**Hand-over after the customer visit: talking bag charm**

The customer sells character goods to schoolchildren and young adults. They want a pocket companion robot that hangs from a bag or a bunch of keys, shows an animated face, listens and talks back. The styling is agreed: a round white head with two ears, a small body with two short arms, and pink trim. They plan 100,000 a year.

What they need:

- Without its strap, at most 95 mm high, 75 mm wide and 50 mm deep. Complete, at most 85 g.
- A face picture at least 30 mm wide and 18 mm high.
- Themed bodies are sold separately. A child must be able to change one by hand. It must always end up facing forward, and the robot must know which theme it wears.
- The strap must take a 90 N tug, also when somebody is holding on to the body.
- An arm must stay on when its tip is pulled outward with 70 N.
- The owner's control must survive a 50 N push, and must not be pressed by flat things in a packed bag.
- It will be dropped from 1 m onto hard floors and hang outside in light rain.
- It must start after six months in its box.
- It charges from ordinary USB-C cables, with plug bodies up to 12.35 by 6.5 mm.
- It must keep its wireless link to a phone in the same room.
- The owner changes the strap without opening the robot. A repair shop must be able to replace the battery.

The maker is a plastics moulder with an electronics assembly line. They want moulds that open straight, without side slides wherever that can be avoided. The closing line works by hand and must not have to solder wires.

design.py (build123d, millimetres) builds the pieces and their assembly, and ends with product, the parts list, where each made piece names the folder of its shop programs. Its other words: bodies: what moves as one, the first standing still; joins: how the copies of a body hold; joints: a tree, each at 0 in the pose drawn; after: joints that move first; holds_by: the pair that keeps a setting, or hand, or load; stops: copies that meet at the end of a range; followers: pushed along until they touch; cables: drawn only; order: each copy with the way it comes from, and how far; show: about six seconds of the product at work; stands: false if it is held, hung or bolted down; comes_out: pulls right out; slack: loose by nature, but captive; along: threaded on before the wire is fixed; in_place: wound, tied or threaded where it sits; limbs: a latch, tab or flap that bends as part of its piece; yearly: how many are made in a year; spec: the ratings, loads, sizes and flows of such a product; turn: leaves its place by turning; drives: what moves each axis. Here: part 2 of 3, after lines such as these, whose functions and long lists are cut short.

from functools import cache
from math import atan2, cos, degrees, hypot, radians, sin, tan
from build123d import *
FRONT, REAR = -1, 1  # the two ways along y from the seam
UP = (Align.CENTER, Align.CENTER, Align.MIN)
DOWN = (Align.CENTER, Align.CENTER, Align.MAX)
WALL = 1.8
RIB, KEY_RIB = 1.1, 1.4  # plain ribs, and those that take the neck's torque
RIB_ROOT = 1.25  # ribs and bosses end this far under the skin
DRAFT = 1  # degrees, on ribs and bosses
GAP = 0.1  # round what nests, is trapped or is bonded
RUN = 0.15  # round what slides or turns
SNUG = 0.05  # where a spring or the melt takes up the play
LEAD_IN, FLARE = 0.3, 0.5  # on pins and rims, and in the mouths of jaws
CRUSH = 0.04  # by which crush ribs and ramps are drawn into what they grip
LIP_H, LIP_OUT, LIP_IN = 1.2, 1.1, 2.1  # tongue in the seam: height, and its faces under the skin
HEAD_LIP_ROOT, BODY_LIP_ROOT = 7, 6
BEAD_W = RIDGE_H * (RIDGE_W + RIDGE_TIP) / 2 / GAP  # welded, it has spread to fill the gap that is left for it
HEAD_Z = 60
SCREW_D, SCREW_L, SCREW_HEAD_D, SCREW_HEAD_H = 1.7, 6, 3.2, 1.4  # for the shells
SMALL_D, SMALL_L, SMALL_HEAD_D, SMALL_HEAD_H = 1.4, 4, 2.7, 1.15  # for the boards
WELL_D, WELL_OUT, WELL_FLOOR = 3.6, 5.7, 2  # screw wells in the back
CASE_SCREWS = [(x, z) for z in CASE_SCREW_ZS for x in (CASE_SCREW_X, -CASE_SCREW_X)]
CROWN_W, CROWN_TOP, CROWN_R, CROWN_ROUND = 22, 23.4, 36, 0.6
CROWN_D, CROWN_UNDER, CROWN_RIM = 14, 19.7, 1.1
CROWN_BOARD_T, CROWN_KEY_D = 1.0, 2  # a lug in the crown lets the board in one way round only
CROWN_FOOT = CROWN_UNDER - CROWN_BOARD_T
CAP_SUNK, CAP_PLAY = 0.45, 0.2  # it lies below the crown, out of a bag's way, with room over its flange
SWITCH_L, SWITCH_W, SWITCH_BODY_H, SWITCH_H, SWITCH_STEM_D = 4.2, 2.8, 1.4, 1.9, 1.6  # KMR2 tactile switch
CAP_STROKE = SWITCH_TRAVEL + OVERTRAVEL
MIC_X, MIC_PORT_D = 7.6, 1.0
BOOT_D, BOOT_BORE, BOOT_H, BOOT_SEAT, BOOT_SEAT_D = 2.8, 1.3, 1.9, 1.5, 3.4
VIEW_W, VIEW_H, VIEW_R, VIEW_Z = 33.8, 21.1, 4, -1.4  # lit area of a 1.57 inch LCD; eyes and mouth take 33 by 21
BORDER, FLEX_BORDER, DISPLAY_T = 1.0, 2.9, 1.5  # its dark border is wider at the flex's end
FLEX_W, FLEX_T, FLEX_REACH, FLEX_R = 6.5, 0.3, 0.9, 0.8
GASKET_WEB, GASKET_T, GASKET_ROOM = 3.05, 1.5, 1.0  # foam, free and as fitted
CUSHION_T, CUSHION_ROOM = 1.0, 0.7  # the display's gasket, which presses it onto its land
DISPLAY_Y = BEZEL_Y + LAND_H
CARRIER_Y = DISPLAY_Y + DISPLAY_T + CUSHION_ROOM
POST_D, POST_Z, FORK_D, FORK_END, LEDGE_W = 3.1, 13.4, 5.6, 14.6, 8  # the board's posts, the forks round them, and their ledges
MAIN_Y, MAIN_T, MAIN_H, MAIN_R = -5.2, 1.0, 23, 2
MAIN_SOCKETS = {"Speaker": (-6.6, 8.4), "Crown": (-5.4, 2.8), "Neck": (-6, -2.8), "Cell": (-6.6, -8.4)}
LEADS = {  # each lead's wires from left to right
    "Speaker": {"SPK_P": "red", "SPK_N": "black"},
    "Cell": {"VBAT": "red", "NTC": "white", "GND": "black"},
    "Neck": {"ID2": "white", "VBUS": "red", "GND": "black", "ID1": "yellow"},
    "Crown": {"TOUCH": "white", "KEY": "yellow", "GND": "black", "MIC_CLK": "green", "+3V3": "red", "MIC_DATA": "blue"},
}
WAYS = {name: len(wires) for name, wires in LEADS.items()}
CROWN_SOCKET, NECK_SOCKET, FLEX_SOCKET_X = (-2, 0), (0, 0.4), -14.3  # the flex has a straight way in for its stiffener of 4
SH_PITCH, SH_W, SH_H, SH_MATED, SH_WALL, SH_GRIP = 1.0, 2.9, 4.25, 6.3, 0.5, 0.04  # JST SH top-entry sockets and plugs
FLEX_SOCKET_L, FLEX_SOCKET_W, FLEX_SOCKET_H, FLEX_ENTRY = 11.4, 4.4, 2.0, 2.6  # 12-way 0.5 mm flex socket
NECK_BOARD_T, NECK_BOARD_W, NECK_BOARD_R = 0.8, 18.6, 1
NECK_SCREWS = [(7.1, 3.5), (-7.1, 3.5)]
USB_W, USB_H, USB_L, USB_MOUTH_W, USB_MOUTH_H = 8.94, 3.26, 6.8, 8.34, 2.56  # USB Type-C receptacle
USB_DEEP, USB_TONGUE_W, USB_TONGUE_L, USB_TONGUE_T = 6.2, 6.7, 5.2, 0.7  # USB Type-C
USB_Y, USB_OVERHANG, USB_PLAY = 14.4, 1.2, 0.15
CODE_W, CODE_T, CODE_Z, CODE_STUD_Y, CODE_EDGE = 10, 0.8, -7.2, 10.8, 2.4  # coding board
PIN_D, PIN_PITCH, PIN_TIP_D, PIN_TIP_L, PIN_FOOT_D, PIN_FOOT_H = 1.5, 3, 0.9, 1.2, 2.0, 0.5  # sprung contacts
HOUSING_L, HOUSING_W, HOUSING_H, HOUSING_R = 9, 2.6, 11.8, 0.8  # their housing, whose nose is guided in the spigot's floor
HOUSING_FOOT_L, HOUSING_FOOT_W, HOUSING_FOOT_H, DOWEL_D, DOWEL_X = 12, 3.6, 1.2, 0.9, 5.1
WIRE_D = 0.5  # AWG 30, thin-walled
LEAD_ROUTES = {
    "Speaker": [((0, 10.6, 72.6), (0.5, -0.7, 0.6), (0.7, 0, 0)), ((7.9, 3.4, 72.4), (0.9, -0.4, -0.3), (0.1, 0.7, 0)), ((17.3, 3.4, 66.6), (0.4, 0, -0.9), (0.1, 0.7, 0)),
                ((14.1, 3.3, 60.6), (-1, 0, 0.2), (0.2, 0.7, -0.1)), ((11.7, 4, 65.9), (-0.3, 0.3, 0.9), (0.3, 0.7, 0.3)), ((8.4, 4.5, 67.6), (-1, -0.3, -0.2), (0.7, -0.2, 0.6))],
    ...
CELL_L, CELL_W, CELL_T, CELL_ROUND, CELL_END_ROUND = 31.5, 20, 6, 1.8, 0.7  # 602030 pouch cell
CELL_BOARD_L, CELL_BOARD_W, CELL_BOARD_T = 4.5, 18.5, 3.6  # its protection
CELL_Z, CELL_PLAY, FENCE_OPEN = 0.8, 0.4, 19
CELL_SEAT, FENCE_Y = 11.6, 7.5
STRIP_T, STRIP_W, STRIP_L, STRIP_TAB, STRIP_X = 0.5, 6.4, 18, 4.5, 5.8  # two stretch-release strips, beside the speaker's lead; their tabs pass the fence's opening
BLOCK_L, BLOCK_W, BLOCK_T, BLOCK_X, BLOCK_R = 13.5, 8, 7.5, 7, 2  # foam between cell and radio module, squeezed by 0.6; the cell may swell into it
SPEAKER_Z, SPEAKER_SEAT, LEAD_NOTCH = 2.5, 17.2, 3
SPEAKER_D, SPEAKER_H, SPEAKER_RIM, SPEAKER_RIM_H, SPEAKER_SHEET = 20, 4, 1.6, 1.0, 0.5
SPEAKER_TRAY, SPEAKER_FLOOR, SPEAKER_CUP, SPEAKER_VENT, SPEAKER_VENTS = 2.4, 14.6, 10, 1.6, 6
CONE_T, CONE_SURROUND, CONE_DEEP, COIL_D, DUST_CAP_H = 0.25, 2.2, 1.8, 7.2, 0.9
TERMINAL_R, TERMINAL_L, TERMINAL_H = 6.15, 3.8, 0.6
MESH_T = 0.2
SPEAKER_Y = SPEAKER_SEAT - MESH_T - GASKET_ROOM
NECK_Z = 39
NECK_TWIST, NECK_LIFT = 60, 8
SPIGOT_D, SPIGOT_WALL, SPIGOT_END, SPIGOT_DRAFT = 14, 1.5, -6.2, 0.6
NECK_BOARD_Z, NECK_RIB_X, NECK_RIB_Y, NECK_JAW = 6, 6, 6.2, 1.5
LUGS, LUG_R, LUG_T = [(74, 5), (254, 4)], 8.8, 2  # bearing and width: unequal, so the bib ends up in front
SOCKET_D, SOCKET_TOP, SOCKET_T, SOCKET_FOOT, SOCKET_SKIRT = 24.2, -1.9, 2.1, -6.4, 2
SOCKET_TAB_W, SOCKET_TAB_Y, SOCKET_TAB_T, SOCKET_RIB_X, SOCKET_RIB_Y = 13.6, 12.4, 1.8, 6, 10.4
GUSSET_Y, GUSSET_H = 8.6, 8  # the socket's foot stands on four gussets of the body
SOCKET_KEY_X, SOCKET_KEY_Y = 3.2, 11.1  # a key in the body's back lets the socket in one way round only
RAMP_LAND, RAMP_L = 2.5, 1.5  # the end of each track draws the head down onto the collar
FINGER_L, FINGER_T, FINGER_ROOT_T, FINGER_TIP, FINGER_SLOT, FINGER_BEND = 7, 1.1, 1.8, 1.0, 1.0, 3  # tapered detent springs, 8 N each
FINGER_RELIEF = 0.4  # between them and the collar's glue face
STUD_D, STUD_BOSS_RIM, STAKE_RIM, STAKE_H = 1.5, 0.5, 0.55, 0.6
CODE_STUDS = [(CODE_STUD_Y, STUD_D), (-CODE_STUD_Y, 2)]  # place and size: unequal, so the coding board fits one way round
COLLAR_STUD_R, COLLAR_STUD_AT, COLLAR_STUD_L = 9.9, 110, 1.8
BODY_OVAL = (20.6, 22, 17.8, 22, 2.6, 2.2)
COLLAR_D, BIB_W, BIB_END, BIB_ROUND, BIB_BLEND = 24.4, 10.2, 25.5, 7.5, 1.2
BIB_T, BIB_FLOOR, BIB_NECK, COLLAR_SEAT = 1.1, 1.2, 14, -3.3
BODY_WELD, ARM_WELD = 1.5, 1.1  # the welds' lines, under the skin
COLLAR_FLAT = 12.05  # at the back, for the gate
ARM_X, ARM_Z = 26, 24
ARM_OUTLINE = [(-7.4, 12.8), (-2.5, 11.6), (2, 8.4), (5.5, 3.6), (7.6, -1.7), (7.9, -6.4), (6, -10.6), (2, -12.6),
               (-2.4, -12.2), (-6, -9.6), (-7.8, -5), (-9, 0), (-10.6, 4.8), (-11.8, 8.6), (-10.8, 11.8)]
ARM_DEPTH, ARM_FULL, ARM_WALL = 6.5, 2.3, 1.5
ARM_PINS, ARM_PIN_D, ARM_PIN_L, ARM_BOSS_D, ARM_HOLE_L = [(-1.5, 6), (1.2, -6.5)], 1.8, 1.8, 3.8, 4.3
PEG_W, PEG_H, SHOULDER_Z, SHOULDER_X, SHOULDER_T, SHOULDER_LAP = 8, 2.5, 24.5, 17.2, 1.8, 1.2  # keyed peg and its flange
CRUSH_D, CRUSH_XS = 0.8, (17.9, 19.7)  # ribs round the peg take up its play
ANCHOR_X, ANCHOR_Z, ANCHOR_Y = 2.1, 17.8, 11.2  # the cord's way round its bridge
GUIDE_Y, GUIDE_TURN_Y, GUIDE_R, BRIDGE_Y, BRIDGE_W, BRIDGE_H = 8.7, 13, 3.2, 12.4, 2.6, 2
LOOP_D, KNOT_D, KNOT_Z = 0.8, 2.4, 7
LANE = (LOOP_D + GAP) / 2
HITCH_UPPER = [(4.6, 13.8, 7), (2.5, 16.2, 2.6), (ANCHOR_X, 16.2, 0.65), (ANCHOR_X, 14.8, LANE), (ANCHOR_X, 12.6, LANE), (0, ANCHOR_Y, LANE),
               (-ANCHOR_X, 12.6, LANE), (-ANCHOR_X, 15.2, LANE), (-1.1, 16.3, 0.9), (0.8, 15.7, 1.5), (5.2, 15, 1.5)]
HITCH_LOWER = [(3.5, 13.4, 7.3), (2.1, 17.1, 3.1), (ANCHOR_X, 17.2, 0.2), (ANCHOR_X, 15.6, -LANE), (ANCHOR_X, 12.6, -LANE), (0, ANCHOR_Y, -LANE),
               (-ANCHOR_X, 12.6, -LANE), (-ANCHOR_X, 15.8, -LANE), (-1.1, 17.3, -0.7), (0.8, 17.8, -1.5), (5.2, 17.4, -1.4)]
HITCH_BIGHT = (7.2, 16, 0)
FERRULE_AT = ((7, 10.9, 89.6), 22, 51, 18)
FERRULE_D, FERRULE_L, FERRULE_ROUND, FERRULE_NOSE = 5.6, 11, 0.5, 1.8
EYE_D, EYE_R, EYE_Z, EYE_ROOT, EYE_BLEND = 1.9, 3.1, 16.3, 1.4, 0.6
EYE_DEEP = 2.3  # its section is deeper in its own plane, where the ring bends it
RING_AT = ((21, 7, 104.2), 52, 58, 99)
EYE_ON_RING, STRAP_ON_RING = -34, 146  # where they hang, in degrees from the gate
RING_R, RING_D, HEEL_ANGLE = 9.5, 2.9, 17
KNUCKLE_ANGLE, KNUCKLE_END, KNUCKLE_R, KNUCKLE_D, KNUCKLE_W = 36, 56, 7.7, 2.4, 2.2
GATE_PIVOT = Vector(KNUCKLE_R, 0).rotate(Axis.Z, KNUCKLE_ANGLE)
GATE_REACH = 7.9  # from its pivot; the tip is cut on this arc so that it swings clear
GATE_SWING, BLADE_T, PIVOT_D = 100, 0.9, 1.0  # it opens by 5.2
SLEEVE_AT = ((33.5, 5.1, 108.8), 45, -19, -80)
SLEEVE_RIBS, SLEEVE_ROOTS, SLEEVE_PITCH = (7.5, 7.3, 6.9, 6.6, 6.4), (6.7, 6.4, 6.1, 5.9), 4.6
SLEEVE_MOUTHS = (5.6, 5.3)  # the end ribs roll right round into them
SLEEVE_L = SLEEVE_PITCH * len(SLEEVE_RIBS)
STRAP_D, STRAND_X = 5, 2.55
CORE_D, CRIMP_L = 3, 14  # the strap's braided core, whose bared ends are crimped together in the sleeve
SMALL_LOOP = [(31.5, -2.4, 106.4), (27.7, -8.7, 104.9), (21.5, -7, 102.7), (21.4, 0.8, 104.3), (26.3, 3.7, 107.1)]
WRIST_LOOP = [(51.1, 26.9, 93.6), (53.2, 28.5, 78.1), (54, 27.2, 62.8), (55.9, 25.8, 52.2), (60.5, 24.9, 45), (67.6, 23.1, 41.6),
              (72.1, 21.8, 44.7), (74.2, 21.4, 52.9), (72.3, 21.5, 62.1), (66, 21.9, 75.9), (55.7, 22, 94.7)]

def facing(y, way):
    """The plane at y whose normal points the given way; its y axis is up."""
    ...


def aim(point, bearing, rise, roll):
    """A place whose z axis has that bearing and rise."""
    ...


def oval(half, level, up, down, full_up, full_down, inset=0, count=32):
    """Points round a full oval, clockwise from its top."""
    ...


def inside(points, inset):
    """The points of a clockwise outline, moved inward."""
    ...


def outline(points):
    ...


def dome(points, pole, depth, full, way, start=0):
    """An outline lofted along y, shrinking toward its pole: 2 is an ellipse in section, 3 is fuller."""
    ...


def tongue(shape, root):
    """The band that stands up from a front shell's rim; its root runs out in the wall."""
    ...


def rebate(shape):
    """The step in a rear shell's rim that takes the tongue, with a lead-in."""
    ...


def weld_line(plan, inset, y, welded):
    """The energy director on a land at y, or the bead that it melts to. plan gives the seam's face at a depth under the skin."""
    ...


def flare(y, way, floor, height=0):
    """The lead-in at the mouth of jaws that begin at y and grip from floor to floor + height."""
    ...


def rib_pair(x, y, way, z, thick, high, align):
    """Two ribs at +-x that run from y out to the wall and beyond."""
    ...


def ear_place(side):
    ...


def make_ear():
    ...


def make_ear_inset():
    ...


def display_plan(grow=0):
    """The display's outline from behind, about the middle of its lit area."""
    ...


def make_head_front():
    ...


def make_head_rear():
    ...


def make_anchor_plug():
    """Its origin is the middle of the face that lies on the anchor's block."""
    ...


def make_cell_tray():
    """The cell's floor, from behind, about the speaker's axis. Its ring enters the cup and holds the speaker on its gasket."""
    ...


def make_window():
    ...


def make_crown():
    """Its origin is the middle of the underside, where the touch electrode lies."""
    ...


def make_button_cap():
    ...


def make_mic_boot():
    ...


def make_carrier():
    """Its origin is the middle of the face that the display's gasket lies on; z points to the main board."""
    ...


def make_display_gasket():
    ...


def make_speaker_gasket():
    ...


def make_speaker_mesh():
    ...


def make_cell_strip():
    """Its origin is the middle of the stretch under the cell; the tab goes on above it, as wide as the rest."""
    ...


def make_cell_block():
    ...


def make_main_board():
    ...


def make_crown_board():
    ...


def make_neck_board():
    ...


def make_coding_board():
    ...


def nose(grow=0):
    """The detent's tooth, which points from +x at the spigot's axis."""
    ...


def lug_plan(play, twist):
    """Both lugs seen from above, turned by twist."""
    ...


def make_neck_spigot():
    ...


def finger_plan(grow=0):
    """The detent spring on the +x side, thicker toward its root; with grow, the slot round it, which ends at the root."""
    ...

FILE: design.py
def make_neck_socket(staked=True):
    """With staked False, as it leaves the mould: the studs for the coding board are still straight."""
    bore, skirt, ceiling = SPIGOT_D / 2 + RUN, SOCKET_D / 2 - SOCKET_SKIRT, SOCKET_TOP - SOCKET_T
    land = SPIGOT_END + LUG_T - CRUSH
    with BuildSketch() as slot:  # frees a finger
        add(finger_plan(FINGER_SLOT))
        add(finger_plan(), mode=Mode.SUBTRACT)
        fillet(slot.vertices().group_by(Axis.Y)[-1], FINGER_SLOT / 2 - GAP)
    with BuildPart() as socket:
        with BuildSketch(Plane.XY.offset(SOCKET_FOOT)):
            Circle(SOCKET_D / 2)
        extrude(amount=SOCKET_TOP - SOCKET_FOOT, taper=DRAFT)
        with BuildPart() as tabs:
            with Locations((0, 0, SOCKET_FOOT)):
                Box(SOCKET_TAB_W, 2 * SOCKET_TAB_Y, SOCKET_TAB_T, align=UP)
            chamfer(tabs.edges().group_by(Axis.Z)[-1].filter_by(Axis.X), LEAD_IN)
        with BuildSketch(Plane.XY.offset(SOCKET_FOOT) * Pos(SOCKET_KEY_X, SOCKET_KEY_Y)):  # notch for the body's key
            Rectangle(RIB + 2 * RUN, SOCKET_T, align=(Align.CENTER, Align.MIN))
        extrude(amount=SOCKET_TOP - SOCKET_FOOT, taper=-DRAFT, mode=Mode.SUBTRACT)
        with BuildSketch(Plane.XY.offset(SOCKET_FOOT)):  # the lugs' tracks under the plate: their ends are the stops
            for bearing, width in LUGS:
                ends = [(0, 0, -width / 2), (0, SOCKET_D, -width / 2), (NECK_TWIST, SOCKET_D, width / 2 + RUN), (NECK_TWIST, 0, width / 2 + RUN)]
                Polygon(*[Vector(along, off).rotate(Axis.Z, bearing + twist) for twist, along, off in ends], align=None)
            Circle(skirt, mode=Mode.INTERSECT)
        extrude(amount=ceiling - SOCKET_FOOT, mode=Mode.SUBTRACT)
        for bearing, width in LUGS:  # ramps over the locked lugs
            with BuildSketch(Plane.YZ.rotated((0, 0, bearing)) * Pos(-width / 2, 0)):
                Polygon((0, ceiling), (0, land), (RAMP_LAND, land), (RAMP_LAND + RAMP_L, ceiling), align=None)
            extrude(amount=skirt + GAP)
        with BuildSketch(Plane.XY.offset(SOCKET_FOOT)):  # bore, entry slots, and the slots that free the fingers
            Circle(bore)
            add(lug_plan(RUN, NECK_TWIST))
            with PolarLocations(0, 2):
                add(slot.sketch)
                add(finger_plan(), mode=Mode.SUBTRACT)
                add(nose(), mode=Mode.SUBTRACT)
        extrude(amount=SOCKET_TOP - SOCKET_FOOT, mode=Mode.SUBTRACT)
        with BuildSketch(Plane.XY.offset(SOCKET_TOP)):  # the fingers end short of the collar
            with PolarLocations(0, 2):
                add(finger_plan(FINGER_SLOT / 2))
        extrude(amount=-FINGER_RELIEF, mode=Mode.SUBTRACT)
        with Locations((0, 0, SOCKET_TOP)):
            with PolarLocations(COLLAR_STUD_R, 2, COLLAR_STUD_AT):
                Hole(STUD_D / 2, SOCKET_T)
        for y, stud in CODE_STUDS:
            head = stud + 2 * STAKE_RIM
            with Locations((0, y, CODE_Z)):
                Cylinder(stud / 2 + STUD_BOSS_RIM, ceiling - CODE_Z, align=UP)
                Cylinder(stud / 2, CODE_T + (0 if staked else STAKE_H * (head / stud) ** 2), align=DOWN)
            if staked:
                with Locations((0, y, CODE_Z - CODE_T)):
                    Cylinder(head / 2, STAKE_H, align=DOWN)
    return socket.part


# ---------------------------------------------------------------- body


@cache
def body_skin(inset=0, way=None):
    """The body's shape at a depth under its skin; with a way, only that half."""
    with BuildPart() as skin:
        with BuildSketch(Plane.XZ):
            with BuildLine():
                side = Spline(oval(*BODY_OVAL, inset)[:17], tangents=((1, 0), (-1, 0)))
                Line(side @ 1, side @ 0)
            make_face()
        revolve(axis=Axis((0, 0, 0), (0, 0, way or 1)), revolution_arc=180 if way else 360)
    return skin.part


def collar_plan(grow):
    """The collar from above, with the start of the bib blended into it."""
    with BuildSketch() as plan:
        Circle(COLLAR_D / 2 + grow)
        Rectangle(BIB_W + 2 * grow, BIB_NECK, align=(Align.CENTER, Align.MAX))
        fillet(plan.vertices().group_by(Axis.Y)[1], BIB_BLEND - grow)
    return plan.sketch


def collar_seat(play):
    with BuildPart() as seat:
        with BuildSketch(Plane.XY.offset(NECK_Z + COLLAR_SEAT)):
            add(collar_plan(play))
        extrude(amount=BIB_ROUND)
    return seat.part


def bib_prism(grow):
    """The bib from the front, drawn through the chest."""
    with BuildPart() as prism:
        with BuildSketch(facing(-SPIGOT_D / 2 - WALL, FRONT)):
            with Locations((0, BIB_END + BIB_ROUND)):
                Ellipse(BIB_W / 2 + grow, BIB_ROUND + grow)
                Rectangle(BIB_W + 2 * grow, BIB_ROUND, align=(Align.CENTER, Align.MIN))
        extrude(amount=BODY_OVAL[0])
    return prism.part


def body_shell(way):
    """What both halves of the body share: the wall, the shoulder pads, and the gussets and jaws that hold the socket."""
    radius, foot = BODY_OVAL[0], NECK_Z + SOCKET_FOOT
    with BuildPart() as fittings:
        add(rib_pair(SOCKET_RIB_X, GUSSET_Y, way, foot - GUSSET_H, KEY_RIB, 2 * GUSSET_H, Align.MIN))
        with Locations((0, 0, foot)):
            Box(2 * radius, 2 * SOCKET_RIB_Y, 2 * GUSSET_H, align=UP, mode=Mode.SUBTRACT)
        add(flare(GUSSET_Y, way, foot), mode=Mode.SUBTRACT)
        with BuildSketch(facing(0, way)):
            with Locations((0, SHOULDER_Z)):
                with PolarLocations(SHOULDER_X + GAP, 2):
                    Rectangle(BIB_ROUND, PEG_W + 2 * SHOULDER_LAP, align=(Align.MIN, Align.CENTER))
        extrude(amount=radius, taper=-DRAFT)
        add(body_skin(RIB_ROOT, way), mode=Mode.INTERSECT)
    with BuildPart() as shell:
        add(body_skin(0, way))
        add(body_skin(WALL, way), mode=Mode.SUBTRACT)
        add(fittings.part)
    return shell.part


@cache
def body_openings():
    """The seats of socket, collar and arm pegs in the seam."""
    with BuildPart() as openings:
        with BuildSketch(Plane.XY.offset(NECK_Z + SOCKET_FOOT)):
            Circle(COLLAR_D / 2 + GAP)
        extrude(amount=BIB_ROUND)
        with Locations((0, 0, NECK_Z + SOCKET_FOOT)):
            Box(SOCKET_TAB_W + 2 * GAP, 2 * (SOCKET_TAB_Y + GAP), SOCKET_TAB_T + GAP, align=UP)
        with Locations((0, 0, SHOULDER_Z)):
            Box(3 * BODY_OVAL[0], 2 * (PEG_H + GAP), PEG_W + 2 * GAP)
    return openings.part


def make_body_front(welded=True):
    """With welded False, as it leaves the mould: the tongue still has its energy director."""
    with BuildPart() as shell:
        add(body_shell(FRONT))
        with BuildPart():  # the wall is set back under the bib
            add(bib_prism(BIB_FLOOR))
            add(body_skin(WALL - LEAD_IN, FRONT), mode=Mode.INTERSECT)
            add(body_skin(BIB_T + GAP + BIB_FLOOR, FRONT), mode=Mode.SUBTRACT)
        add(tongue(BODY_OVAL, BODY_LIP_ROOT))
        add(weld_line(lambda inset: outline(oval(*BODY_OVAL, inset)), BODY_WELD, LIP_H, welded))
        add(body_openings(), mode=Mode.SUBTRACT)
        with BuildPart(mode=Mode.SUBTRACT):
            add(bib_prism(GAP))
            add(body_skin(BIB_T + GAP, FRONT), mode=Mode.SUBTRACT)
        add(collar_seat(GAP), mode=Mode.SUBTRACT)
    return shell.part


def make_body_rear():
    with BuildPart() as shell:
        add(body_shell(REAR))
        add(rebate(BODY_OVAL), mode=Mode.SUBTRACT)
        add(body_openings(), mode=Mode.SUBTRACT)
        with BuildPart():  # the socket's key
            with BuildSketch(Plane.XZ.offset(-SOCKET_KEY_Y - GAP) * Pos(SOCKET_KEY_X, NECK_Z + SOCKET_FOOT)):
                Rectangle(RIB, SOCKET_TOP - SOCKET_FOOT - FLARE, align=(Align.CENTER, Align.MIN))
            extrude(amount=BIB_ROUND, dir=(0, REAR, 0), taper=-DRAFT)
            add(body_skin(RIB_ROOT, REAR), mode=Mode.INTERSECT)
    return shell.part


def make_collar():
    with BuildPart() as collar:
        add(bib_prism(0))
        with BuildSketch(Plane.XY.offset(NECK_Z + SOCKET_FOOT)):
            add(collar_plan(0))
        extrude(amount=BIB_ROUND)
        add(body_skin(), mode=Mode.INTERSECT)
        split(bisect_by=Plane.XY.offset(NECK_Z), keep=Keep.BOTTOM)
        split(bisect_by=facing(COLLAR_FLAT, REAR), keep=Keep.BOTTOM)
        with BuildPart(mode=Mode.SUBTRACT):
            add(body_skin(BIB_T))
            with Locations((0, 0, NECK_Z)):
                Cylinder(COLLAR_D / 2 + GAP, BIB_ROUND, align=DOWN)
            split(bisect_by=Plane.XY.offset(NECK_Z + SOCKET_TOP), keep=Keep.BOTTOM)
        with BuildSketch(Plane.XY.offset(NECK_Z)):
            Circle(SPIGOT_D / 2 + 2 * GAP)
            add(lug_plan(2 * GAP, NECK_TWIST))
        extrude(amount=SOCKET_TOP, mode=Mode.SUBTRACT)
        with Locations((0, 0, NECK_Z)):
            Cone(SPIGOT_D / 2 + GAP, SPIGOT_D / 2 + GAP + 2 * LEAD_IN, 2 * LEAD_IN, align=DOWN, mode=Mode.SUBTRACT)
        with Locations((0, 0, NECK_Z + SOCKET_TOP)):
            with PolarLocations(COLLAR_STUD_R, 2, COLLAR_STUD_AT):
                Cylinder(STUD_D / 2 - GAP, COLLAR_STUD_L, align=DOWN)
        chamfer(collar.faces().filter_by(Plane.XY).group_by(Axis.Z)[0].edges(), LEAD_IN)
    return collar.part


def flank(clear, way):
    """The body's outline with room round it, drawn along y: an arm ends against it."""
    with BuildPart() as prism:  # straight, so that the arm's halves draw from their moulds
        with BuildSketch(Plane.XZ * Pos(-ARM_X, -ARM_Z)):
            add(outline(oval(*BODY_OVAL, -clear)))
        extrude(amount=ARM_DEPTH + ARM_WALL, dir=(0, way, 0), taper=-DRAFT)
    return prism.part


def arm_half(way, boss_d):
    """Half of the arm on the +x side, about its middle."""
    with BuildPart() as half:
        add(dome(ARM_OUTLINE, 0, ARM_DEPTH, ARM_FULL, way))
        add(flank(GAP, way), mode=Mode.SUBTRACT)
        with BuildPart(mode=Mode.SUBTRACT):
            add(dome(inside(ARM_OUTLINE, ARM_WALL), 0, ARM_DEPTH - ARM_WALL, ARM_FULL, way))
            add(flank(GAP + ARM_WALL, way), mode=Mode.SUBTRACT)
            with BuildSketch(Plane.XZ):  # roots of the pins, or bosses for their holes
                with Locations(*ARM_PINS):
                    Circle(boss_d / 2)
            extrude(amount=ARM_DEPTH, dir=(0, way, 0), taper=-DRAFT, mode=Mode.SUBTRACT)
        with BuildSketch(Plane.XZ * Pos(SHOULDER_X - ARM_X, SHOULDER_Z - ARM_Z)):
            with Locations((-SHOULDER_T / 2, 0)):
                Rectangle(BODY_OVAL[0] + (ARM_WALL + SHOULDER_T) / 2 - SHOULDER_X, PEG_W, align=(Align.MIN, Align.CENTER))
        extrude(amount=PEG_H, dir=(0, way, 0))
        with BuildSketch(Plane.XZ * Pos(SHOULDER_X - ARM_X, SHOULDER_Z - ARM_Z)):
            Rectangle(SHOULDER_T, PEG_W + 2 * SHOULDER_LAP, align=(Align.MAX, Align.CENTER))
        extrude(amount=PEG_H + SHOULDER_LAP, dir=(0, way, 0), taper=DRAFT)
        sunk = CRUSH_D / 2 - GAP - CRUSH
        with BuildSketch(Plane.XZ):  # crush ribs round the peg
            with Locations(*[(x - ARM_X, SHOULDER_Z - ARM_Z + up * (PEG_W / 2 - sunk)) for x in CRUSH_XS for up in (1, -1)]):
                Circle(CRUSH_D / 2)
        extrude(amount=PEG_H - FLARE, dir=(0, way, 0))
        with Locations(*[(x - ARM_X, way * (PEG_H - sunk), SHOULDER_Z - ARM_Z) for x in CRUSH_XS]):
            Cylinder(CRUSH_D / 2, PEG_W - 2 * FLARE)
    return half.part


def arm_plan(inset):
    """The arm's seam at a depth under its skin."""
    with BuildSketch() as plan:
        add(outline(inside(ARM_OUTLINE, inset)))
        with Locations((-ARM_X, -ARM_Z)):
            add(outline(oval(*BODY_OVAL, -GAP - inset)), mode=Mode.SUBTRACT)
    return plan.sketch


def make_arm_pin_half(welded=True):
    """With welded False, as it leaves the mould: the rim still has its energy director."""
    with BuildPart() as half:
        add(arm_half(FRONT, ARM_PIN_D))
        add(weld_line(arm_plan, ARM_WELD, 0, welded))
        with BuildSketch(Plane.XZ):
            with Locations(*ARM_PINS):
                Circle(ARM_PIN_D / 2 - GAP)
        extrude(amount=-ARM_PIN_L)
        chamfer(half.faces().filter_by(Plane.XZ).group_by(Axis.Y)[-1].edges(), LEAD_IN)
    return half.part


def make_arm_socket_half():
    with BuildPart() as half:
        add(arm_half(REAR, ARM_BOSS_D))
        with BuildSketch(Plane.XZ):  # a step takes the melt, so that none shows in the seam
            add(arm_plan(ARM_WELD - BEAD_W / 2))
        extrude(amount=GAP, dir=(0, REAR, 0), mode=Mode.SUBTRACT)
        with Locations(Plane.XZ):
            with Locations(*ARM_PINS):
                CounterSinkHole(ARM_PIN_D / 2, ARM_PIN_D / 2 + LEAD_IN, ARM_HOLE_L, 90)
    return half.part


# ---------------------------------------------------------------- strap set


def cord(path, diameter):
    with BuildPart() as round_cord:
        with BuildSketch(Plane(path @ 0, z_dir=path % 0)):
            Circle(diameter / 2)
        sweep(path=path)
    return round_cord.part


def curve(points, leaving, arriving):
    """A slack cord's line through points, with its directions at both ends."""
    return Edge.make_spline([Vector(p) for p in points], [Vector(leaving), Vector(arriving)], scale=False)


def loop_ends(tail=0):
    """Both ends of the thin cord and their knot, as they lie in the ferrule; tail: how far they are drawn beyond it."""
    with BuildPart() as ends:
        with BuildSketch(Plane.XY.offset(-tail)):
            SlotOverall(2 * LOOP_D + 2 * GAP, LOOP_D + SNUG)
        extrude(amount=KNOT_Z + tail)
        with Locations((0, 0, KNOT_Z)):
            Sphere(KNOT_D / 2)
    return ends.part


def make_hanger_loop():
    """In the ferrule's coordinates. The doubled cord goes in by one hole, out by the other, and round itself."""
    into = aim(*FERRULE_AT).inverse()
    points = [(into * HEAD * Pos(0, 0, ANCHOR_Z) * Pos(p)).position for p in (*HITCH_UPPER, HITCH_BIGHT, *reversed(HITCH_LOWER))]
    with BuildPart() as loop:
        with BuildLine() as path:
            Line((LANE, 0, KNOT_Z), (LANE, 0, 0))
            add(curve([(LANE, 0, 0), *points, (-LANE, 0, 0)], (0, 0, -1), (0, 0, 1)))
            Line((-LANE, 0, 0), (-LANE, 0, KNOT_Z))
        add(cord(path.wire(), LOOP_D))
        with Locations((0, 0, KNOT_Z)):
            Sphere(KNOT_D / 2)
    return loop.part


def make_ferrule():
    with BuildPart() as ferrule:
        Cylinder(FERRULE_D / 2, FERRULE_L, align=UP)
        fillet(ferrule.edges().group_by(Axis.Z)[-1], FERRULE_NOSE)
        fillet(ferrule.edges().group_by(Axis.Z)[0], FERRULE_ROUND)
        with BuildLine(Plane.YZ) as eye:
            root = FERRULE_L - FERRULE_NOSE
            spread = degrees(atan2(EYE_R - EYE_ROOT, EYE_Z - root))
            bow = CenterArc((0, EYE_Z), EYE_R, -spread, 180 + 2 * spread)
            Line(bow @ 0 - (bow % 0) * (EYE_Z - root), bow @ 0)
            Line(bow @ 1, bow @ 1 + (bow % 1) * (EYE_Z - root))
        with BuildSketch(Plane(eye.wire() @ 0, x_dir=(1, 0, 0), z_dir=eye.wire() % 0)):
            Ellipse(EYE_D / 2, EYE_DEEP / 2)
        sweep(path=eye.wire())
        fillet(ferrule.edges(Select.NEW), EYE_BLEND)
        add(loop_ends(), mode=Mode.SUBTRACT)
    return ferrule.part


def strands(start, end):
    """Both strands of the strap, side by side as they lie in the sleeve."""
    with BuildPart() as pair:
        with BuildSketch(Plane.XY.offset(start)):
            with GridLocations(2 * STRAND_X, 0, 2, 1):
                Circle(STRAP_D / 2)
            Rectangle(2 * STRAND_X, STRAP_D / 2)
        extrude(amount=end - start)
    return pair.part


def make_sleeve():
    with BuildPart() as sleeve:
        with BuildSketch(Plane.XZ):
            with BuildLine():
                joints = [(r, k * SLEEVE_PITCH) for k, r in enumerate((SLEEVE_MOUTHS[0], *SLEEVE_ROOTS, SLEEVE_MOUTHS[1]))]
                crests = [(r, (k + 0.5) * SLEEVE_PITCH) for k, r in enumerate(SLEEVE_RIBS)]
                for rib in list(zip(joints, crests, joints[1:]))[1:-1]:
                    ThreePointArc(*rib)
                for mouth, crest, root, way in ((joints[0], crests[0], joints[1], 1), (joints[-1], crests[-1], joints[-2], -1)):
                    roll = TangentArc(mouth, (crest[0], mouth[1] + way * (crest[0] - mouth[0])), tangent=(1, 0))
                    TangentArc(roll @ 1, root, tangent=(0, way))
                Polyline(joints[-1], (0, SLEEVE_L), (0, 0), joints[0])
            make_face()
        revolve()
        add(strands(0, SLEEVE_L), mode=Mode.SUBTRACT)
    return sleeve.part


def make_strap():
    """In the sleeve's coordinates: one length of cord, whose ends meet in the crimp, inside the sleeve."""
    into = aim(*SLEEVE_AT).inverse()
    small, wrist = ([(into * Pos(p)).position for p in loop] for loop in (SMALL_LOOP, WRIST_LOOP))
    near, far = STRAND_X, -STRAND_X
    with BuildLine() as path:
        Line((near, 0, (SLEEVE_L - CRIMP_L) / 2), (near, 0, 0))
        add(curve([(near, 0, 0), *small, (far, 0, 0)], (0, 0, -1), (0, 0, 1)))
        Line((far, 0, 0), (far, 0, SLEEVE_L))
        add(curve([(far, 0, SLEEVE_L), *wrist, (near, 0, SLEEVE_L)], (0, 0, 1), (0, 0, -1)))
        Line((near, 0, SLEEVE_L), (near, 0, (SLEEVE_L + CRIMP_L) / 2))
    with BuildPart() as strap:
        add(cord(path.wire(), STRAP_D))
        for way in (1, -1):  # the bared core
            with BuildSketch(Plane.XY.offset((SLEEVE_L + way * CRIMP_L) / 2) * Pos(near, 0)):
                Circle(CORE_D / 2)
            extrude(amount=-way * (CRIMP_L / 2 - GAP))
    return strap.part


# ---------------------------------------------------------------- bought parts


def make_screw(diameter, length, head_d, head_h):
    with BuildPart() as screw:
        Cylinder(head_d / 2, head_h, align=UP)
        fillet(screw.edges().group_by(Axis.Z)[-1], head_h / 2)
        Cylinder(diameter / 2, length, align=DOWN)
        chamfer(screw.edges().group_by(Axis.Z)[0], diameter / 3)
        with BuildSketch(Plane.XY.offset(head_h)):  # cross recess
            for turn in (0, 90):
                Rectangle(diameter, diameter / 4, rotation=turn)
        extrude(amount=-diameter / 2, mode=Mode.SUBTRACT)
    return screw.part


def make_strap_crimp():
    with BuildPart() as crimp:
        Cylinder(STRAP_D / 2, CRIMP_L)
        Hole(CORE_D / 2)
    return crimp.part


def gate_room(grow):
    """The stretch of the ring that is gate: from its heel to the arc that its tip swings on."""
    with BuildSketch() as room:
        with Locations(GATE_PIVOT):
            Circle(GATE_REACH + grow)
        with Locations(Rot(Z=HEEL_ANGLE) * Pos(0, grow)):
            Rectangle(2 * RING_R, 2 * RING_R, align=(Align.MIN, Align.MAX), mode=Mode.INTERSECT)
    return room.sketch


def gate_blade(grow):
    """The flat blade from the gate's heel to its pivot."""
    with BuildSketch() as blade:
        SlotCenterPoint((GATE_PIVOT + Vector(RING_R - RING_D / 4, 0)) / 2, GATE_PIVOT, KNUCKLE_D - FLARE + 2 * grow)
    return blade.sketch


def make_ring():
    with BuildPart() as ring:
        Torus(RING_R, RING_D / 2, rotation=(0, 0, 180))
        with BuildPart() as knuckle:
            with BuildSketch():  # it runs out into the wire, away from the gate
                SlotCenterPoint((GATE_PIVOT + Vector(RING_R, 0).rotate(Axis.Z, KNUCKLE_END)) / 2, GATE_PIVOT, KNUCKLE_D)
            extrude(amount=KNUCKLE_W / 2, both=True)
            fillet(knuckle.edges().filter_by(Plane.XY), FLARE)
        extrude(gate_room(SNUG), RING_D, both=True, mode=Mode.SUBTRACT)
        extrude(gate_blade(GAP), BLADE_T / 2 + SNUG, both=True, mode=Mode.SUBTRACT)
        with Locations(GATE_PIVOT):
            Hole((PIVOT_D + SNUG) / 2)
    return ring.part


def make_ring_link():
    """The ring's gate, with its rivet."""
    with BuildPart() as gate:
        Torus(RING_R, RING_D / 2, rotation=(0, 0, 180))
        extrude(gate_room(0), RING_D, both=True, mode=Mode.INTERSECT)
        extrude(gate_blade(0), BLADE_T / 2, both=True)
        with Locations(GATE_PIVOT):
            Cylinder(PIVOT_D / 2, KNUCKLE_W)
    return gate.part


def make_display():
    with BuildPart() as display:
        extrude(display_plan(), DISPLAY_T)
    return display.part


def make_display_flex():
    """In the display's coordinates: round the edges of carrier and main board, into the socket."""
    edge, leave, enter = -VIEW_W / 2 - FLEX_BORDER, DISPLAY_T / 2, MAIN_Y + MAIN_T + FLEX_SOCKET_H / 2 - DISPLAY_Y
    with BuildPart() as flex:
        with BuildLine(Plane.XZ) as path:
            FilletPolyline((edge, leave), (edge - FLEX_REACH, leave), (edge - FLEX_REACH, enter), (FLEX_SOCKET_X - FLEX_SOCKET_W / 2 + FLEX_ENTRY, enter), radius=FLEX_R)
        with BuildSketch(Plane.YZ.offset(edge) * Pos(0, leave)):
            Rectangle(FLEX_W, FLEX_T)
        sweep(path=path.wire())
    return flex.part


def make_flex_socket():
    with BuildPart() as socket:
        Box(FLEX_SOCKET_W, FLEX_SOCKET_L, FLEX_SOCKET_H, align=UP)
        with Locations((-FLEX_SOCKET_W / 2, 0, FLEX_SOCKET_H / 2)):
            Box(FLEX_ENTRY, FLEX_W, FLEX_T, align=(Align.MIN, Align.CENTER, Align.CENTER), mode=Mode.SUBTRACT)
        with Locations((-FLEX_SOCKET_W / 4, 0, FLEX_SOCKET_H)):  # edge of the latch
            Box(2 * GAP, FLEX_SOCKET_L, 4 * GAP, mode=Mode.SUBTRACT)
    return socket.part


def plug_nose(ways, grip=0):
    """The keyed section that plug and socket share."""
    with BuildSketch() as section:
        Rectangle((ways + 2) * SH_PITCH - 2 * SH_WALL + grip, SH_W - 2 * SH_WALL)
        with Locations((0, SH_W / 2 - SH_WALL)):
            Rectangle(SH_PITCH, SH_WALL, mode=Mode.SUBTRACT)
    return section.sketch


def make_lead_socket(ways):
    with BuildPart() as socket:
        Box((ways + 2) * SH_PITCH, SH_W, SH_H, align=UP)
        with BuildSketch(Plane.XY.offset(2 * SH_WALL)):
            add(plug_nose(ways))
        extrude(amount=SH_H, mode=Mode.SUBTRACT)
    return socket.part


def make_lead_plug(ways):
    with BuildPart() as plug:
        with BuildSketch(Plane.XY.offset(2 * SH_WALL)):
            add(plug_nose(ways, SH_GRIP))
        extrude(amount=SH_H - 2 * SH_WALL)
        with Locations((0, 0, SH_H)):
            Box((ways + 2) * SH_PITCH, SH_W - SH_WALL, SH_MATED - SH_H, align=UP)
    return plug.part


def make_usb_socket():
    """Its origin lies on the board under the mouth, which faces +y."""
    with BuildPart() as socket:
        with BuildSketch(facing(0, FRONT) * Pos(0, USB_H / 2)):
            RectangleRounded(USB_W, USB_H, USB_H / 2 - GAP)
        extrude(amount=USB_L)
        with BuildSketch(facing(0, FRONT) * Pos(0, USB_H / 2)):
            SlotOverall(USB_MOUTH_W, USB_MOUTH_H)
        extrude(amount=USB_DEEP, mode=Mode.SUBTRACT)
        with Locations((0, -USB_L, USB_H / 2)):  # tongue
            Box(USB_TONGUE_W, USB_TONGUE_L, USB_TONGUE_T, align=(Align.CENTER, Align.MIN, Align.CENTER))
    return socket.part


def make_contact_pin():
    length = NECK_BOARD_Z - CODE_Z
    with BuildPart() as pin:
        Cylinder(PIN_TIP_D / 2, length, align=DOWN)
        fillet(pin.edges().group_by(Axis.Z)[0], PIN_TIP_D / 3)
        Cylinder(PIN_D / 2, length - PIN_TIP_L, align=DOWN)
        Cylinder(PIN_FOOT_D / 2, PIN_FOOT_H, align=DOWN)
    return pin.part


def make_contact_housing():
    """Holds the three pins square and in pitch; two dowels place it on the board."""
    with BuildPart() as housing:
        with BuildSketch():
            RectangleRounded(HOUSING_L, HOUSING_W, HOUSING_R)
        extrude(amount=-HOUSING_H)
        chamfer(housing.edges().group_by(Axis.Z)[0], LEAD_IN)
        Box(HOUSING_FOOT_L, HOUSING_FOOT_W, HOUSING_FOOT_H, align=DOWN)
        with GridLocations(2 * DOWEL_X, 0, 2, 1):
            Cylinder(DOWEL_D / 2, NECK_BOARD_T, align=UP)
        with GridLocations(PIN_PITCH, 0, 3, 1):
            CounterBoreHole(PIN_D / 2, PIN_FOOT_D / 2, PIN_FOOT_H)
    return housing.part


def make_switch_body():
    with BuildPart() as body:
        Box(SWITCH_L, SWITCH_W, SWITCH_BODY_H, align=UP)
        with Locations((0, 0, SWITCH_BODY_H / 2 - CAP_STROKE)):
            Cylinder((SWITCH_STEM_D + GAP) / 2, SWITCH_H, align=UP, mode=Mode.SUBTRACT)
    return body.part


def make_switch_stem():
    with BuildPart() as stem:
        with Locations((0, 0, SWITCH_H)):
            Cylinder(SWITCH_STEM_D / 2, SWITCH_H - SWITCH_BODY_H / 2, align=DOWN)
    return stem.part


def make_cell():
    with BuildPart() as cell:
        with Locations((CELL_BOARD_L / 2, 0, CELL_T / 2)):
            Box(CELL_L - CELL_BOARD_L, CELL_W, CELL_T)
        fillet(cell.edges().filter_by(Axis.X), CELL_ROUND)
        fillet(cell.faces().sort_by(Axis.X)[-1].edges(), CELL_END_ROUND)
    return cell.part


def make_cell_protection():
    with BuildPart() as board:
        with Locations(((CELL_BOARD_L - CELL_L) / 2, 0, CELL_T / 2)):
            Box(CELL_BOARD_L, CELL_BOARD_W, CELL_BOARD_T)
        fillet(board.faces().sort_by(Axis.X)[0].edges(), CELL_END_ROUND)
    return board.part

def make_speaker_basket():
    edge, floor, under, sheet = SPEAKER_D / 2 - SPEAKER_RIM, SPEAKER_FLOOR / 2, -SPEAKER_RIM_H, SPEAKER_SHEET
    ledge = edge - SPEAKER_RIM / 2
    with BuildPart() as basket:
        with BuildSketch(Plane.XZ):
            with BuildLine():
                Polyline((0, -SPEAKER_TRAY), (floor, -SPEAKER_TRAY), (ledge, under), (edge, under), (edge, 0), (SPEAKER_D / 2, 0), (SPEAKER_D / 2, under - sheet),
                         (ledge + sheet, under - sheet), (floor + sheet, -SPEAKER_TRAY - sheet), (0, -SPEAKER_TRAY - sheet), close=True)
            make_face()
        revolve()
        with PolarLocations(TERMINAL_R, SPEAKER_VENTS):
            Hole(SPEAKER_VENT / 2)
        with Locations((0, 0, -SPEAKER_H)):
            Cylinder(SPEAKER_CUP / 2, SPEAKER_H - SPEAKER_TRAY, align=UP)  # the magnet in its cup
        fillet(basket.edges().group_by(Axis.Z)[0], sheet)
        with Locations((0, TERMINAL_R, -SPEAKER_TRAY - sheet)):
            Box(TERMINAL_L, SPEAKER_VENT, TERMINAL_H, align=DOWN)
    return basket.part


def make_speaker_cone():
    edge, coil = SPEAKER_D / 2 - SPEAKER_RIM, COIL_D / 2
    with BuildPart() as cone:
        with BuildSketch(Plane.XZ):
            with BuildLine():
                for up in (0, CONE_T):
                    Polyline((edge, up - SPEAKER_RIM_H), (edge - CONE_SURROUND, up - SPEAKER_RIM_H), (coil, up - CONE_DEEP))
                    TangentArc((0, up - CONE_DEEP + DUST_CAP_H), (coil, up - CONE_DEEP), tangent=(1, 0))
                for x, z in ((edge, -SPEAKER_RIM_H), (0, DUST_CAP_H - CONE_DEEP)):
                    Line((x, z), (x, z + CONE_T))
            make_face()
        revolve()
    return cone.part


# ---------------------------------------------------------------- places

HEAD = Pos(0, 0, HEAD_Z)
NECK = Pos(0, 0, NECK_Z)
CROWN = HEAD * Pos(0, 0, CROWN_UNDER)
CROWN_SOCKET_AT = HEAD * Pos(*CROWN_SOCKET, CROWN_FOOT) * Rot(X=180)
NECK_BOARD = NECK * Pos(0, 0, NECK_BOARD_Z)
NECK_PARTS = NECK_BOARD * Pos(0, 0, NECK_BOARD_T)
ARMS = [Rot(Z=turn) * Pos(ARM_X, 0, ARM_Z) for turn in (0, 180)]


def behind(y, x=0, z=0):
    """A place in the head whose z axis points backward; x and z as seen from behind."""
    return HEAD * facing(y, REAR).location * Pos(x, z)


MAIN_PARTS = behind(MAIN_Y + MAIN_T, 0, VIEW_Z)
MAIN_SOCKET_AT = {name: MAIN_PARTS * Pos(at) for name, at in MAIN_SOCKETS.items()}

if __name__ == "__main__":
    ear, inset, pin_half, socket_half, pin = make_ear(), make_ear_inset(), make_arm_pin_half(), make_arm_socket_half(), make_contact_pin()
    strip = make_cell_strip()
    screw, small_screw = make_screw(SCREW_D, SCREW_L, SCREW_HEAD_D, SCREW_HEAD_H), make_screw(SMALL_D, SMALL_L, SMALL_HEAD_D, SMALL_HEAD_H)
    sockets = {name: make_lead_socket(ways) for name, ways in WAYS.items()}
    plugs = {name: make_lead_plug(ways) for name, ways in WAYS.items()}
    assembly = Compound(children=[
        Location() * make_body_front(),  # Body front-1
        Location() * make_body_rear(),  # Body rear-1
        Location() * make_collar(),  # Collar-1
        *[place * pin_half for place in ARMS],  # Arm pin half
        *[place * socket_half for place in ARMS],  # Arm socket half
        NECK * make_neck_socket(),  # Neck socket-1
        NECK * Pos(0, 0, CODE_Z - CODE_T) * make_coding_board(),  # Coding board-1
        HEAD * make_head_front(),  # Head front-1
        HEAD * make_head_rear(),  # Head rear-1
        HEAD * make_window(),  # Window-1
        *[HEAD * ear_place(side) * ear for side in (1, -1)],  # Ear
        *[HEAD * ear_place(side) * inset for side in (1, -1)],  # Ear inset
        *[behind(WELL_FLOOR, x, z) * screw for x, z in CASE_SCREWS],  # Screw
        behind(DISPLAY_Y, 0, VIEW_Z) * make_display(),  # Display-1
        behind(DISPLAY_Y, 0, VIEW_Z) * make_display_flex(),  # Display flex-1
        behind(CARRIER_Y - CUSHION_T, 0, VIEW_Z) * make_display_gasket(),  # Display gasket-1
        behind(CARRIER_Y, 0, VIEW_Z) * make_carrier(),  # Carrier-1
        behind(MAIN_Y, 0, VIEW_Z) * make_main_board(),  # Main board-1
        MAIN_PARTS * Pos(FLEX_SOCKET_X, 0) * make_flex_socket(),  # Flex socket-1
        MAIN_SOCKET_AT["Speaker"] * sockets["Speaker"],  # Speaker lead socket-1
        MAIN_SOCKET_AT["Speaker"] * plugs["Speaker"],  # Speaker lead plug-1
        MAIN_SOCKET_AT["Cell"] * sockets["Cell"],  # Cell lead socket-1
        MAIN_SOCKET_AT["Cell"] * plugs["Cell"],  # Cell lead plug-1
        *[place * sockets["Neck"] for place in (MAIN_SOCKET_AT["Neck"], NECK_PARTS * Pos(NECK_SOCKET))],  # Neck lead socket
        *[place * plugs["Neck"] for place in (MAIN_SOCKET_AT["Neck"], NECK_PARTS * Pos(NECK_SOCKET))],  # Neck lead plug
        *[place * sockets["Crown"] for place in (MAIN_SOCKET_AT["Crown"], CROWN_SOCKET_AT)],  # Crown lead socket
        *[place * plugs["Crown"] for place in (MAIN_SOCKET_AT["Crown"], CROWN_SOCKET_AT)],  # Crown lead plug
        CROWN * make_crown(),  # Crown-1
        CROWN * make_button_cap(),  # Button cap-1
        CROWN * Pos(MIC_X, 0, (BOOT_SEAT - BOOT_H) / 2) * make_mic_boot(),  # Microphone boot-1
        CROWN * Pos(0, 0, -CROWN_BOARD_T) * make_crown_board(),  # Crown board-1
        CROWN * make_switch_body(),  # Switch body-1
        CROWN * make_switch_stem(),  # Switch stem-1
        NECK * make_neck_spigot(),  # Neck spigot-1
        NECK_BOARD * make_neck_board(),  # Neck board-1
        NECK_PARTS * Pos(0, USB_Y) * make_usb_socket(),  # USB socket-1
        *[NECK_BOARD * Pos(k * PIN_PITCH, 0) * pin for k in (-1, 0, 1)],  # Contact pin
        NECK_BOARD * make_contact_housing(),  # Contact housing-1
        *[NECK_PARTS * Pos(x, y) * small_screw for x, y in NECK_SCREWS],  # Short screw
        *[MAIN_PARTS * Pos(0, z) * small_screw for z in (POST_Z, -POST_Z)],  # Short screw
        behind(GUIDE_Y, 0, ANCHOR_Z) * make_anchor_plug(),  # Anchor plug-1
        behind(SPEAKER_SEAT - MESH_T, 0, SPEAKER_Z) * make_speaker_mesh(),  # Speaker mesh-1
        behind(SPEAKER_SEAT - MESH_T - GASKET_T, 0, SPEAKER_Z) * make_speaker_gasket(),  # Speaker gasket-1
        behind(SPEAKER_Y, 0, SPEAKER_Z) * make_speaker_basket(),  # Speaker basket-1
        behind(SPEAKER_Y, 0, SPEAKER_Z) * make_speaker_cone(),  # Speaker cone-1
        behind(CELL_SEAT, 0, SPEAKER_Z) * make_cell_tray(),  # Cell tray-1
        *[behind(CELL_SEAT - STRIP_T, x, CELL_Z) * strip for x in (STRIP_X, -STRIP_X)],  # Cell strip
        behind(CELL_SEAT - STRIP_T - CELL_T, 0, CELL_Z) * make_cell(),  # Cell-1
        behind(CELL_SEAT - STRIP_T - CELL_T, 0, CELL_Z) * make_cell_protection(),  # Cell protection-1
        behind(CELL_SEAT - STRIP_T - CELL_T - BLOCK_T, BLOCK_X, CELL_Z) * make_cell_block(),  # Cell block-1
        aim(*FERRULE_AT) * make_hanger_loop(),  # Hanger loop-1
        aim(*FERRULE_AT) * make_ferrule(),  # Ferrule-1
        aim(*RING_AT) * make_ring(),  # Ring-1
        aim(*RING_AT) * make_ring_link(),  # Ring link-1
        aim(*SLEEVE_AT) * make_strap(),  # Strap-1
        aim(*SLEEVE_AT) * Pos(STRAND_X, 0, SLEEVE_L / 2) * make_strap_crimp(),  # Strap crimp-1
        aim(*SLEEVE_AT) * make_sleeve(),  # Sleeve-1
    ])


def lead(name, *start):
    """A lead's wires from a plug or terminal to its plug on the main board. start: as a point of its route."""
    stops = [(*stop, ACROSS)[:3] for stop in (start, *LEAD_ROUTES[name], ((MAIN_SOCKET_AT[name] * Pos(0, 0, SH_MATED)).position, AHEAD))]
    return [{"d": WIRE_D, "finish": colour + " pvc",
             "through": [["head", list(Vector(point) + Vector(side) * (k - (WAYS[name] - 1) / 2) * SH_PITCH), list(way)] for point, way, side in stops]}
            for k, colour in enumerate(LEADS[name].values())]


def round_ring(angle):
    """The axis of what swings round the ring's wire there."""
    place = aim(*RING_AT) * Rot(Z=angle) * Pos(RING_R, 0)
    return {"at": list(place.position), "axis": list(place.y_axis.direction)}


def finger(name, side):
    """A detent spring of the socket, which bends outward about its root."""
    bore = SPIGOT_D / 2 + RUN
    xs = sorted(side * (bore + FINGER_T + x) for x in (-FINGER_ROOT_T - FINGER_SLOT / 3, FINGER_SLOT / 2))
    ys = sorted(side * y for y in (-FINGER_TIP - FINGER_SLOT / 2, FINGER_L))
    return {"name": name, "of": "Neck socket-1", "box": [[xs[0], ys[0], SOCKET_FOOT - GAP], [xs[1], ys[1], SOCKET_TOP + GAP]],
            "at": [side * (bore + FINGER_T - FINGER_ROOT_T / 2), side * FINGER_L, SOCKET_TOP], "axis": ABOVE, "range": [0, FINGER_BEND]}


def made(folder, material, finish, **more):
    return {"folder": folder, "material": material, "finish": finish, **more}


def bought(name, material, finish, grams, **more):
    return {"bought": name, "material": material, "finish": finish, "grams": grams, **more}


def copies(name, count):
    return [f"{name}-{k + 1}" for k in range(count)]


def put(names, way=None, travel=30):
    step = {"put": [names] if isinstance(names, str) else names}
    return {**step, "from": way, "travel": travel} if way else step


WHITE, PINK = "#f4f4f4 plastic", "#eec3c9 plastic"
AHEAD, BEHIND, ABOVE, BELOW, ACROSS = [0, -1, 0], [0, 1, 0], [0, 0, 1], [0, 0, -1], [1, 0, 0]
LCD = "IPS colour LCD module 1.57 inch, 200 x 320, ST7789, 3.3 V, with adhesive border and 12-way flex"
CELL = "lithium polymer pouch cell 602030, 3.7 V, 300 mAh, with protection board, thermistor and leads"
SPEAKER = "small loudspeaker 20 x 4, 8 ohm, 0.5 W, with its lead soldered on"
SWITCH = "tactile switch KMR231 4.2 x 2.8 x 1.9, surface mount, 3 N"
CONTACTS = "spring-loaded contact connector, 3-way, 3 mm pitch, 14 high, surface mount, 0.6 N a pin"
CLIP_RING = "spring-gate ring 22 x 2.9, hard-drawn steel, painted, gate sprung shut at 4 N, opening 5.2 mm, 150 N"
FINGERS = {"left detent": 1, "right detent": -1}
LEAD_ENDS = {"Speaker": 1, "Cell": 1, "Neck": 2, "Crown": 2}
GATE = aim(*RING_AT) * Pos(GATE_PIVOT)
STRAP_PULL = 90  # N, on the strap
ANCHOR = [ANCHOR_X, HITCH_BIGHT[1], HEAD_Z + ANCHOR_Z]

product = {
    "name": "Eiliko pocket companion robot",
    "yearly": 100000,
    "stands": False,  # its underside is round: it hangs by its strap
    "pieces": {
        "Body front": made("body_front", "PC", WHITE, set=True),
        "Body rear": made("body_rear", "PC", WHITE),
        "Collar": made("collar", "PC", PINK),
        "Arm pin half": made("arm_pin_half", "PC", WHITE, set=True),
        "Arm socket half": made("arm_socket_half", "PC", WHITE),
        "Neck socket": made("neck_socket", "PC", WHITE, set=True),
        "Coding board": made("coding_board", "FR4", "green"),
        "Head front": made("head_front", "PC", WHITE),
        "Head rear": made("head_rear", "PC", WHITE),
        # The window is smoked, so the display shines through; its hard coat and the black mask printed behind it are left off
        "Window": made("window", "PC", "#050505 gloss plastic"),
        "Ear": made("ear", "PC", WHITE),
        "Ear inset": made("ear_inset", "PC", "#3a3a3d plastic"),
        "Display gasket": made("display_gasket", "foam", "black foam"),
        "Carrier": made("carrier", "PC-ABS", "black plastic"),
        "Main board": made("main_board", "FR4", "green"),
        "Crown": made("crown", "PC", PINK),
        "Button cap": made("button_cap", "PC", PINK),
        "Microphone boot": made("mic_boot", "silicone", "black rubber"),
        "Crown board": made("crown_board", "FR4", "green"),
        "Neck spigot": made("neck_spigot", "acetal (POM)", "black plastic"),
        "Neck board": made("neck_board", "FR4", "green"),
        "Speaker mesh": made("speaker_mesh", "fabric", "black fabric"),
        "Speaker gasket": made("speaker_gasket", "foam", "black foam"),
        "Cell block": made("cell_block", "foam", "grey foam"),
        "Cell tray": made("cell_tray", "PC", "black plastic"),
        "Anchor plug": made("anchor_plug", "silicone", "black rubber"),
        "Ferrule": made("ferrule", "PA6-GF30", "#262626 plastic"),
        "Sleeve": made("sleeve", "silicone", "#f0f0f0 rubber"),
        "Screw": {"bought": f"TAPPING {SCREW_D}x{SCREW_L}"},
        "Short screw": {"bought": f"TAPPING {SMALL_D}x{SMALL_L}"},
        "Display": bought(LCD, "glass", "black glass", 3),
        "Display flex": bought(LCD, "polyimide flex circuit", "#c8801e plastic", 0.05, flexible=True),
        "Flex socket": bought("FPC socket TE 1-1734839-2, 12-way, 0.5 mm pitch", "LCP", "ivory plastic", 0.2),
        **{f"{name} lead socket": bought(f"JST SH socket BM0{ways}B-SRSS-TB, {ways}-way, 1 A", "PA6", "ivory plastic", 0.02 * (ways + 2)) for name, ways in WAYS.items()},
        **{f"{name} lead plug": bought(f"JST SH plug SHR-0{ways}V-S, {ways}-way, 1 A", "PBT", "white plastic", 0.015 * (ways + 2)) for name, ways in WAYS.items()},
        "Switch body": bought(SWITCH, "PA6", "black plastic", 0.04),
        "Switch stem": bought(SWITCH, "silicone", "grey plastic", 0.005),
        "USB socket": bought("USB Type-C receptacle GCT USB4125, 6-pin, 5 V 3 A", "stainless steel", "stainless steel", 0.5),
        # A pin is drawn in one piece, with its plunger pressed in by 0.8
        "Contact pin": bought(CONTACTS, "brass", "gold", 0.15),
        "Contact housing": bought(CONTACTS, "LCP", "black plastic", 0.35),
        "Speaker basket": bought(SPEAKER, "zinc steel", "zinc steel", 2.45),
        "Speaker cone": bought(SPEAKER, "polyester film", "black", 0.08, flexible=True),
        "Cell": bought(CELL, "foil pouch, lithium polymer", "silver foil", 7.2),
        "Cell protection": bought(CELL, "circuit board under polyimide tape", "yellow tape", 0.5),
        "Cell strip": bought(f"stretch-release adhesive strip {STRIP_L + STRIP_TAB} x {STRIP_W} x {STRIP_T}, with a bare tab", "synthetic rubber adhesive", "#f0f0f0 rubber", 0.07),
        # The thin cord is of nylon 66, which bears the ferrule's melt; nylon 6 does not
        "Hanger loop": bought("braided nylon 66 cord 0.8 mm, 150 N, cut to length", "nylon cord", "black fabric", 0.06, flexible=True),
        # The gate's spring lies in the knuckle
        "Ring": bought(CLIP_RING, "spring steel", "#e2b0b4 paint", 2.8),
        "Ring link": bought(CLIP_RING, "spring steel", "#e2b0b4 paint", 0.3),
        "Strap": bought("round cord 5 mm, silicone over a braided polyester core of 3 mm, cut to length", "polyester cord in silicone", "#dfb0b0 rubber", 4.6),
        "Strap crimp": bought("aluminium crimp sleeve 5 x 3 x 14", "aluminium", "aluminium", 0.45),
    },
    "bodies": {
        "body": ["Body front-1", "Body rear-1", "Collar-1", *copies("Arm pin half", 2), *copies("Arm socket half", 2), "Neck socket-1", "Coding board-1"],
        "head": ["Head front-1", "Head rear-1", "Window-1", *copies("Ear", 2), *copies("Ear inset", 2), *copies("Screw", 4), *copies("Short screw", 4),
                 "Display gasket-1", "Display-1", "Display flex-1", "Carrier-1", "Main board-1", "Flex socket-1",
                 *[copy for name, count in LEAD_ENDS.items() for part in ("socket", "plug") for copy in copies(f"{name} lead {part}", count)],
                 "Crown-1", "Microphone boot-1", "Crown board-1", "Switch body-1", "Neck spigot-1", "Neck board-1", "USB socket-1", *copies("Contact pin", 3),
                 "Contact housing-1", "Anchor plug-1", "Speaker mesh-1", "Speaker gasket-1", "Speaker basket-1", "Speaker cone-1",
                 "Cell tray-1", *copies("Cell strip", 2), "Cell-1", "Cell protection-1", "Cell block-1"],
        "button": ["Button cap-1"],
        "switch": ["Switch stem-1"],
        "hanger": ["Hanger loop-1", "Ferrule-1"],
        "ring": ["Ring-1"],
        "gate": ["Ring link-1"],
        "strap": ["Strap-1", "Strap crimp-1", "Sleeve-1"],
    },
    "joins": [
        ["Body front-1", "Body rear-1", "weld"],  # body and arms are welded ultrasonically
        *[[f"Arm pin half-{k}", f"Arm socket half-{k}", "weld"] for k in (1, 2)],
        *[[f"Arm pin half-{k}", half, "glue"] for k, half in ((1, "Body front-1"), (2, "Body rear-1"))],  # the pegs are bonded between their crush ribs
        ["Collar-1", "Body front-1", "glue"], ["Collar-1", "Neck socket-1", "glue"],
        ["Neck socket-1", "Body rear-1", "glue"], ["Neck socket-1", "Body front-1", "glue"],  # its tabs are bonded in the ribs' jaws
        ["Neck socket-1", "Coding board-1", "stake"],
        ["Window-1", "Head front-1", "glue"],
        *[[f"Ear inset-{k}", f"Ear-{k}", "glue"] for k in (1, 2)],
        *[[f"Ear-{k}", "Head rear-1", "glue"] for k in (1, 2)],  # so the back can be turned over to shut the head
        ["Display-1", "Head front-1", "glue"], ["Display gasket-1", "Display-1", "glue"], ["Display gasket-1", "Carrier-1", "glue"],
        ["Anchor plug-1", "Head rear-1", "press"],
        ["Crown board-1", "Crown-1", "glue"],
        ["Speaker mesh-1", "Head rear-1", "glue"], ["Speaker gasket-1", "Speaker mesh-1", "glue"], ["Speaker basket-1", "Speaker gasket-1", "glue"],
        ["Cell tray-1", "Head rear-1", "glue"], ["Cell block-1", "Cell-1", "glue"],
        *[[f"Cell strip-{k}", part, "glue"] for k in (1, 2) for part in ("Cell tray-1", "Cell-1")],  # drawn out by their tabs, they let go of the cell
        ["Cell protection-1", "Cell-1", "glue"],  # it comes welded to the cell's tabs and taped
        *[[f"{name} lead socket-1", "Main board-1", "solder"] for name in WAYS], ["Flex socket-1", "Main board-1", "solder"],
        ["Crown lead socket-2", "Crown board-1", "solder"], ["Switch body-1", "Crown board-1", "solder"],
        *[[copy, "Neck board-1", "solder"] for copy in ("Neck lead socket-2", "USB socket-1", *copies("Contact pin", 3))],
        # A plug is held by the friction of its contacts and pulls out by hand
        *[[f"{name} lead plug-{k + 1}", f"{name} lead socket-{k + 1}", "press"] for name, count in LEAD_ENDS.items() for k in range(count)],
        ["Ferrule-1", "Hanger loop-1", "overmould"], ["Sleeve-1", "Strap-1", "overmould"],
        ["Strap crimp-1", "Strap-1", "crimp"],
    ],
    "joints": [
        {"name": "neck", "type": "turn-slide", "on": "body", "moves": "head", "at": [0, 0, NECK_Z], "axis": [0, 0, 1],
         "range": {"turn": [0, NECK_TWIST], "slide": [0, NECK_LIFT]}, "after": {"neck.turn": NECK_TWIST}, "comes_out": True,
         "holds_by": ["left detent", "Neck spigot-1"]},  # the right detent holds just as much
        {"name": "button", "type": "slide", "on": "head", "moves": "button", "at": [0, 0, HEAD_Z + CROWN_TOP], "axis": BELOW, "range": [-CAP_PLAY, CAP_STROKE]},
        {"name": "switch", "type": "slide", "on": "head", "moves": "switch", "at": [0, 0, HEAD_Z + CROWN_UNDER + SWITCH_H], "axis": BELOW, "range": [0, CAP_STROKE]},
        {"name": "hanger", "type": "ball", "on": "head", "moves": "hanger", "at": ANCHOR, "axis": BEHIND, "slack": True},
        {"name": "ring", "type": "ball", "on": "hanger", "moves": "ring", **round_ring(EYE_ON_RING), "slack": True},
        {"name": "gate", "type": "hinge", "on": "ring", "moves": "gate", "at": list(GATE.position), "axis": list(-GATE.z_axis.direction), "range": [0, GATE_SWING]},
        {"name": "strap", "type": "ball", "on": "ring", "moves": "strap", **round_ring(STRAP_ON_RING), "slack": True},
    ],
    "drives": [],  # it has no motor: a hand moves all that moves
    "limbs": [finger(name, side) for name, side in FINGERS.items()],
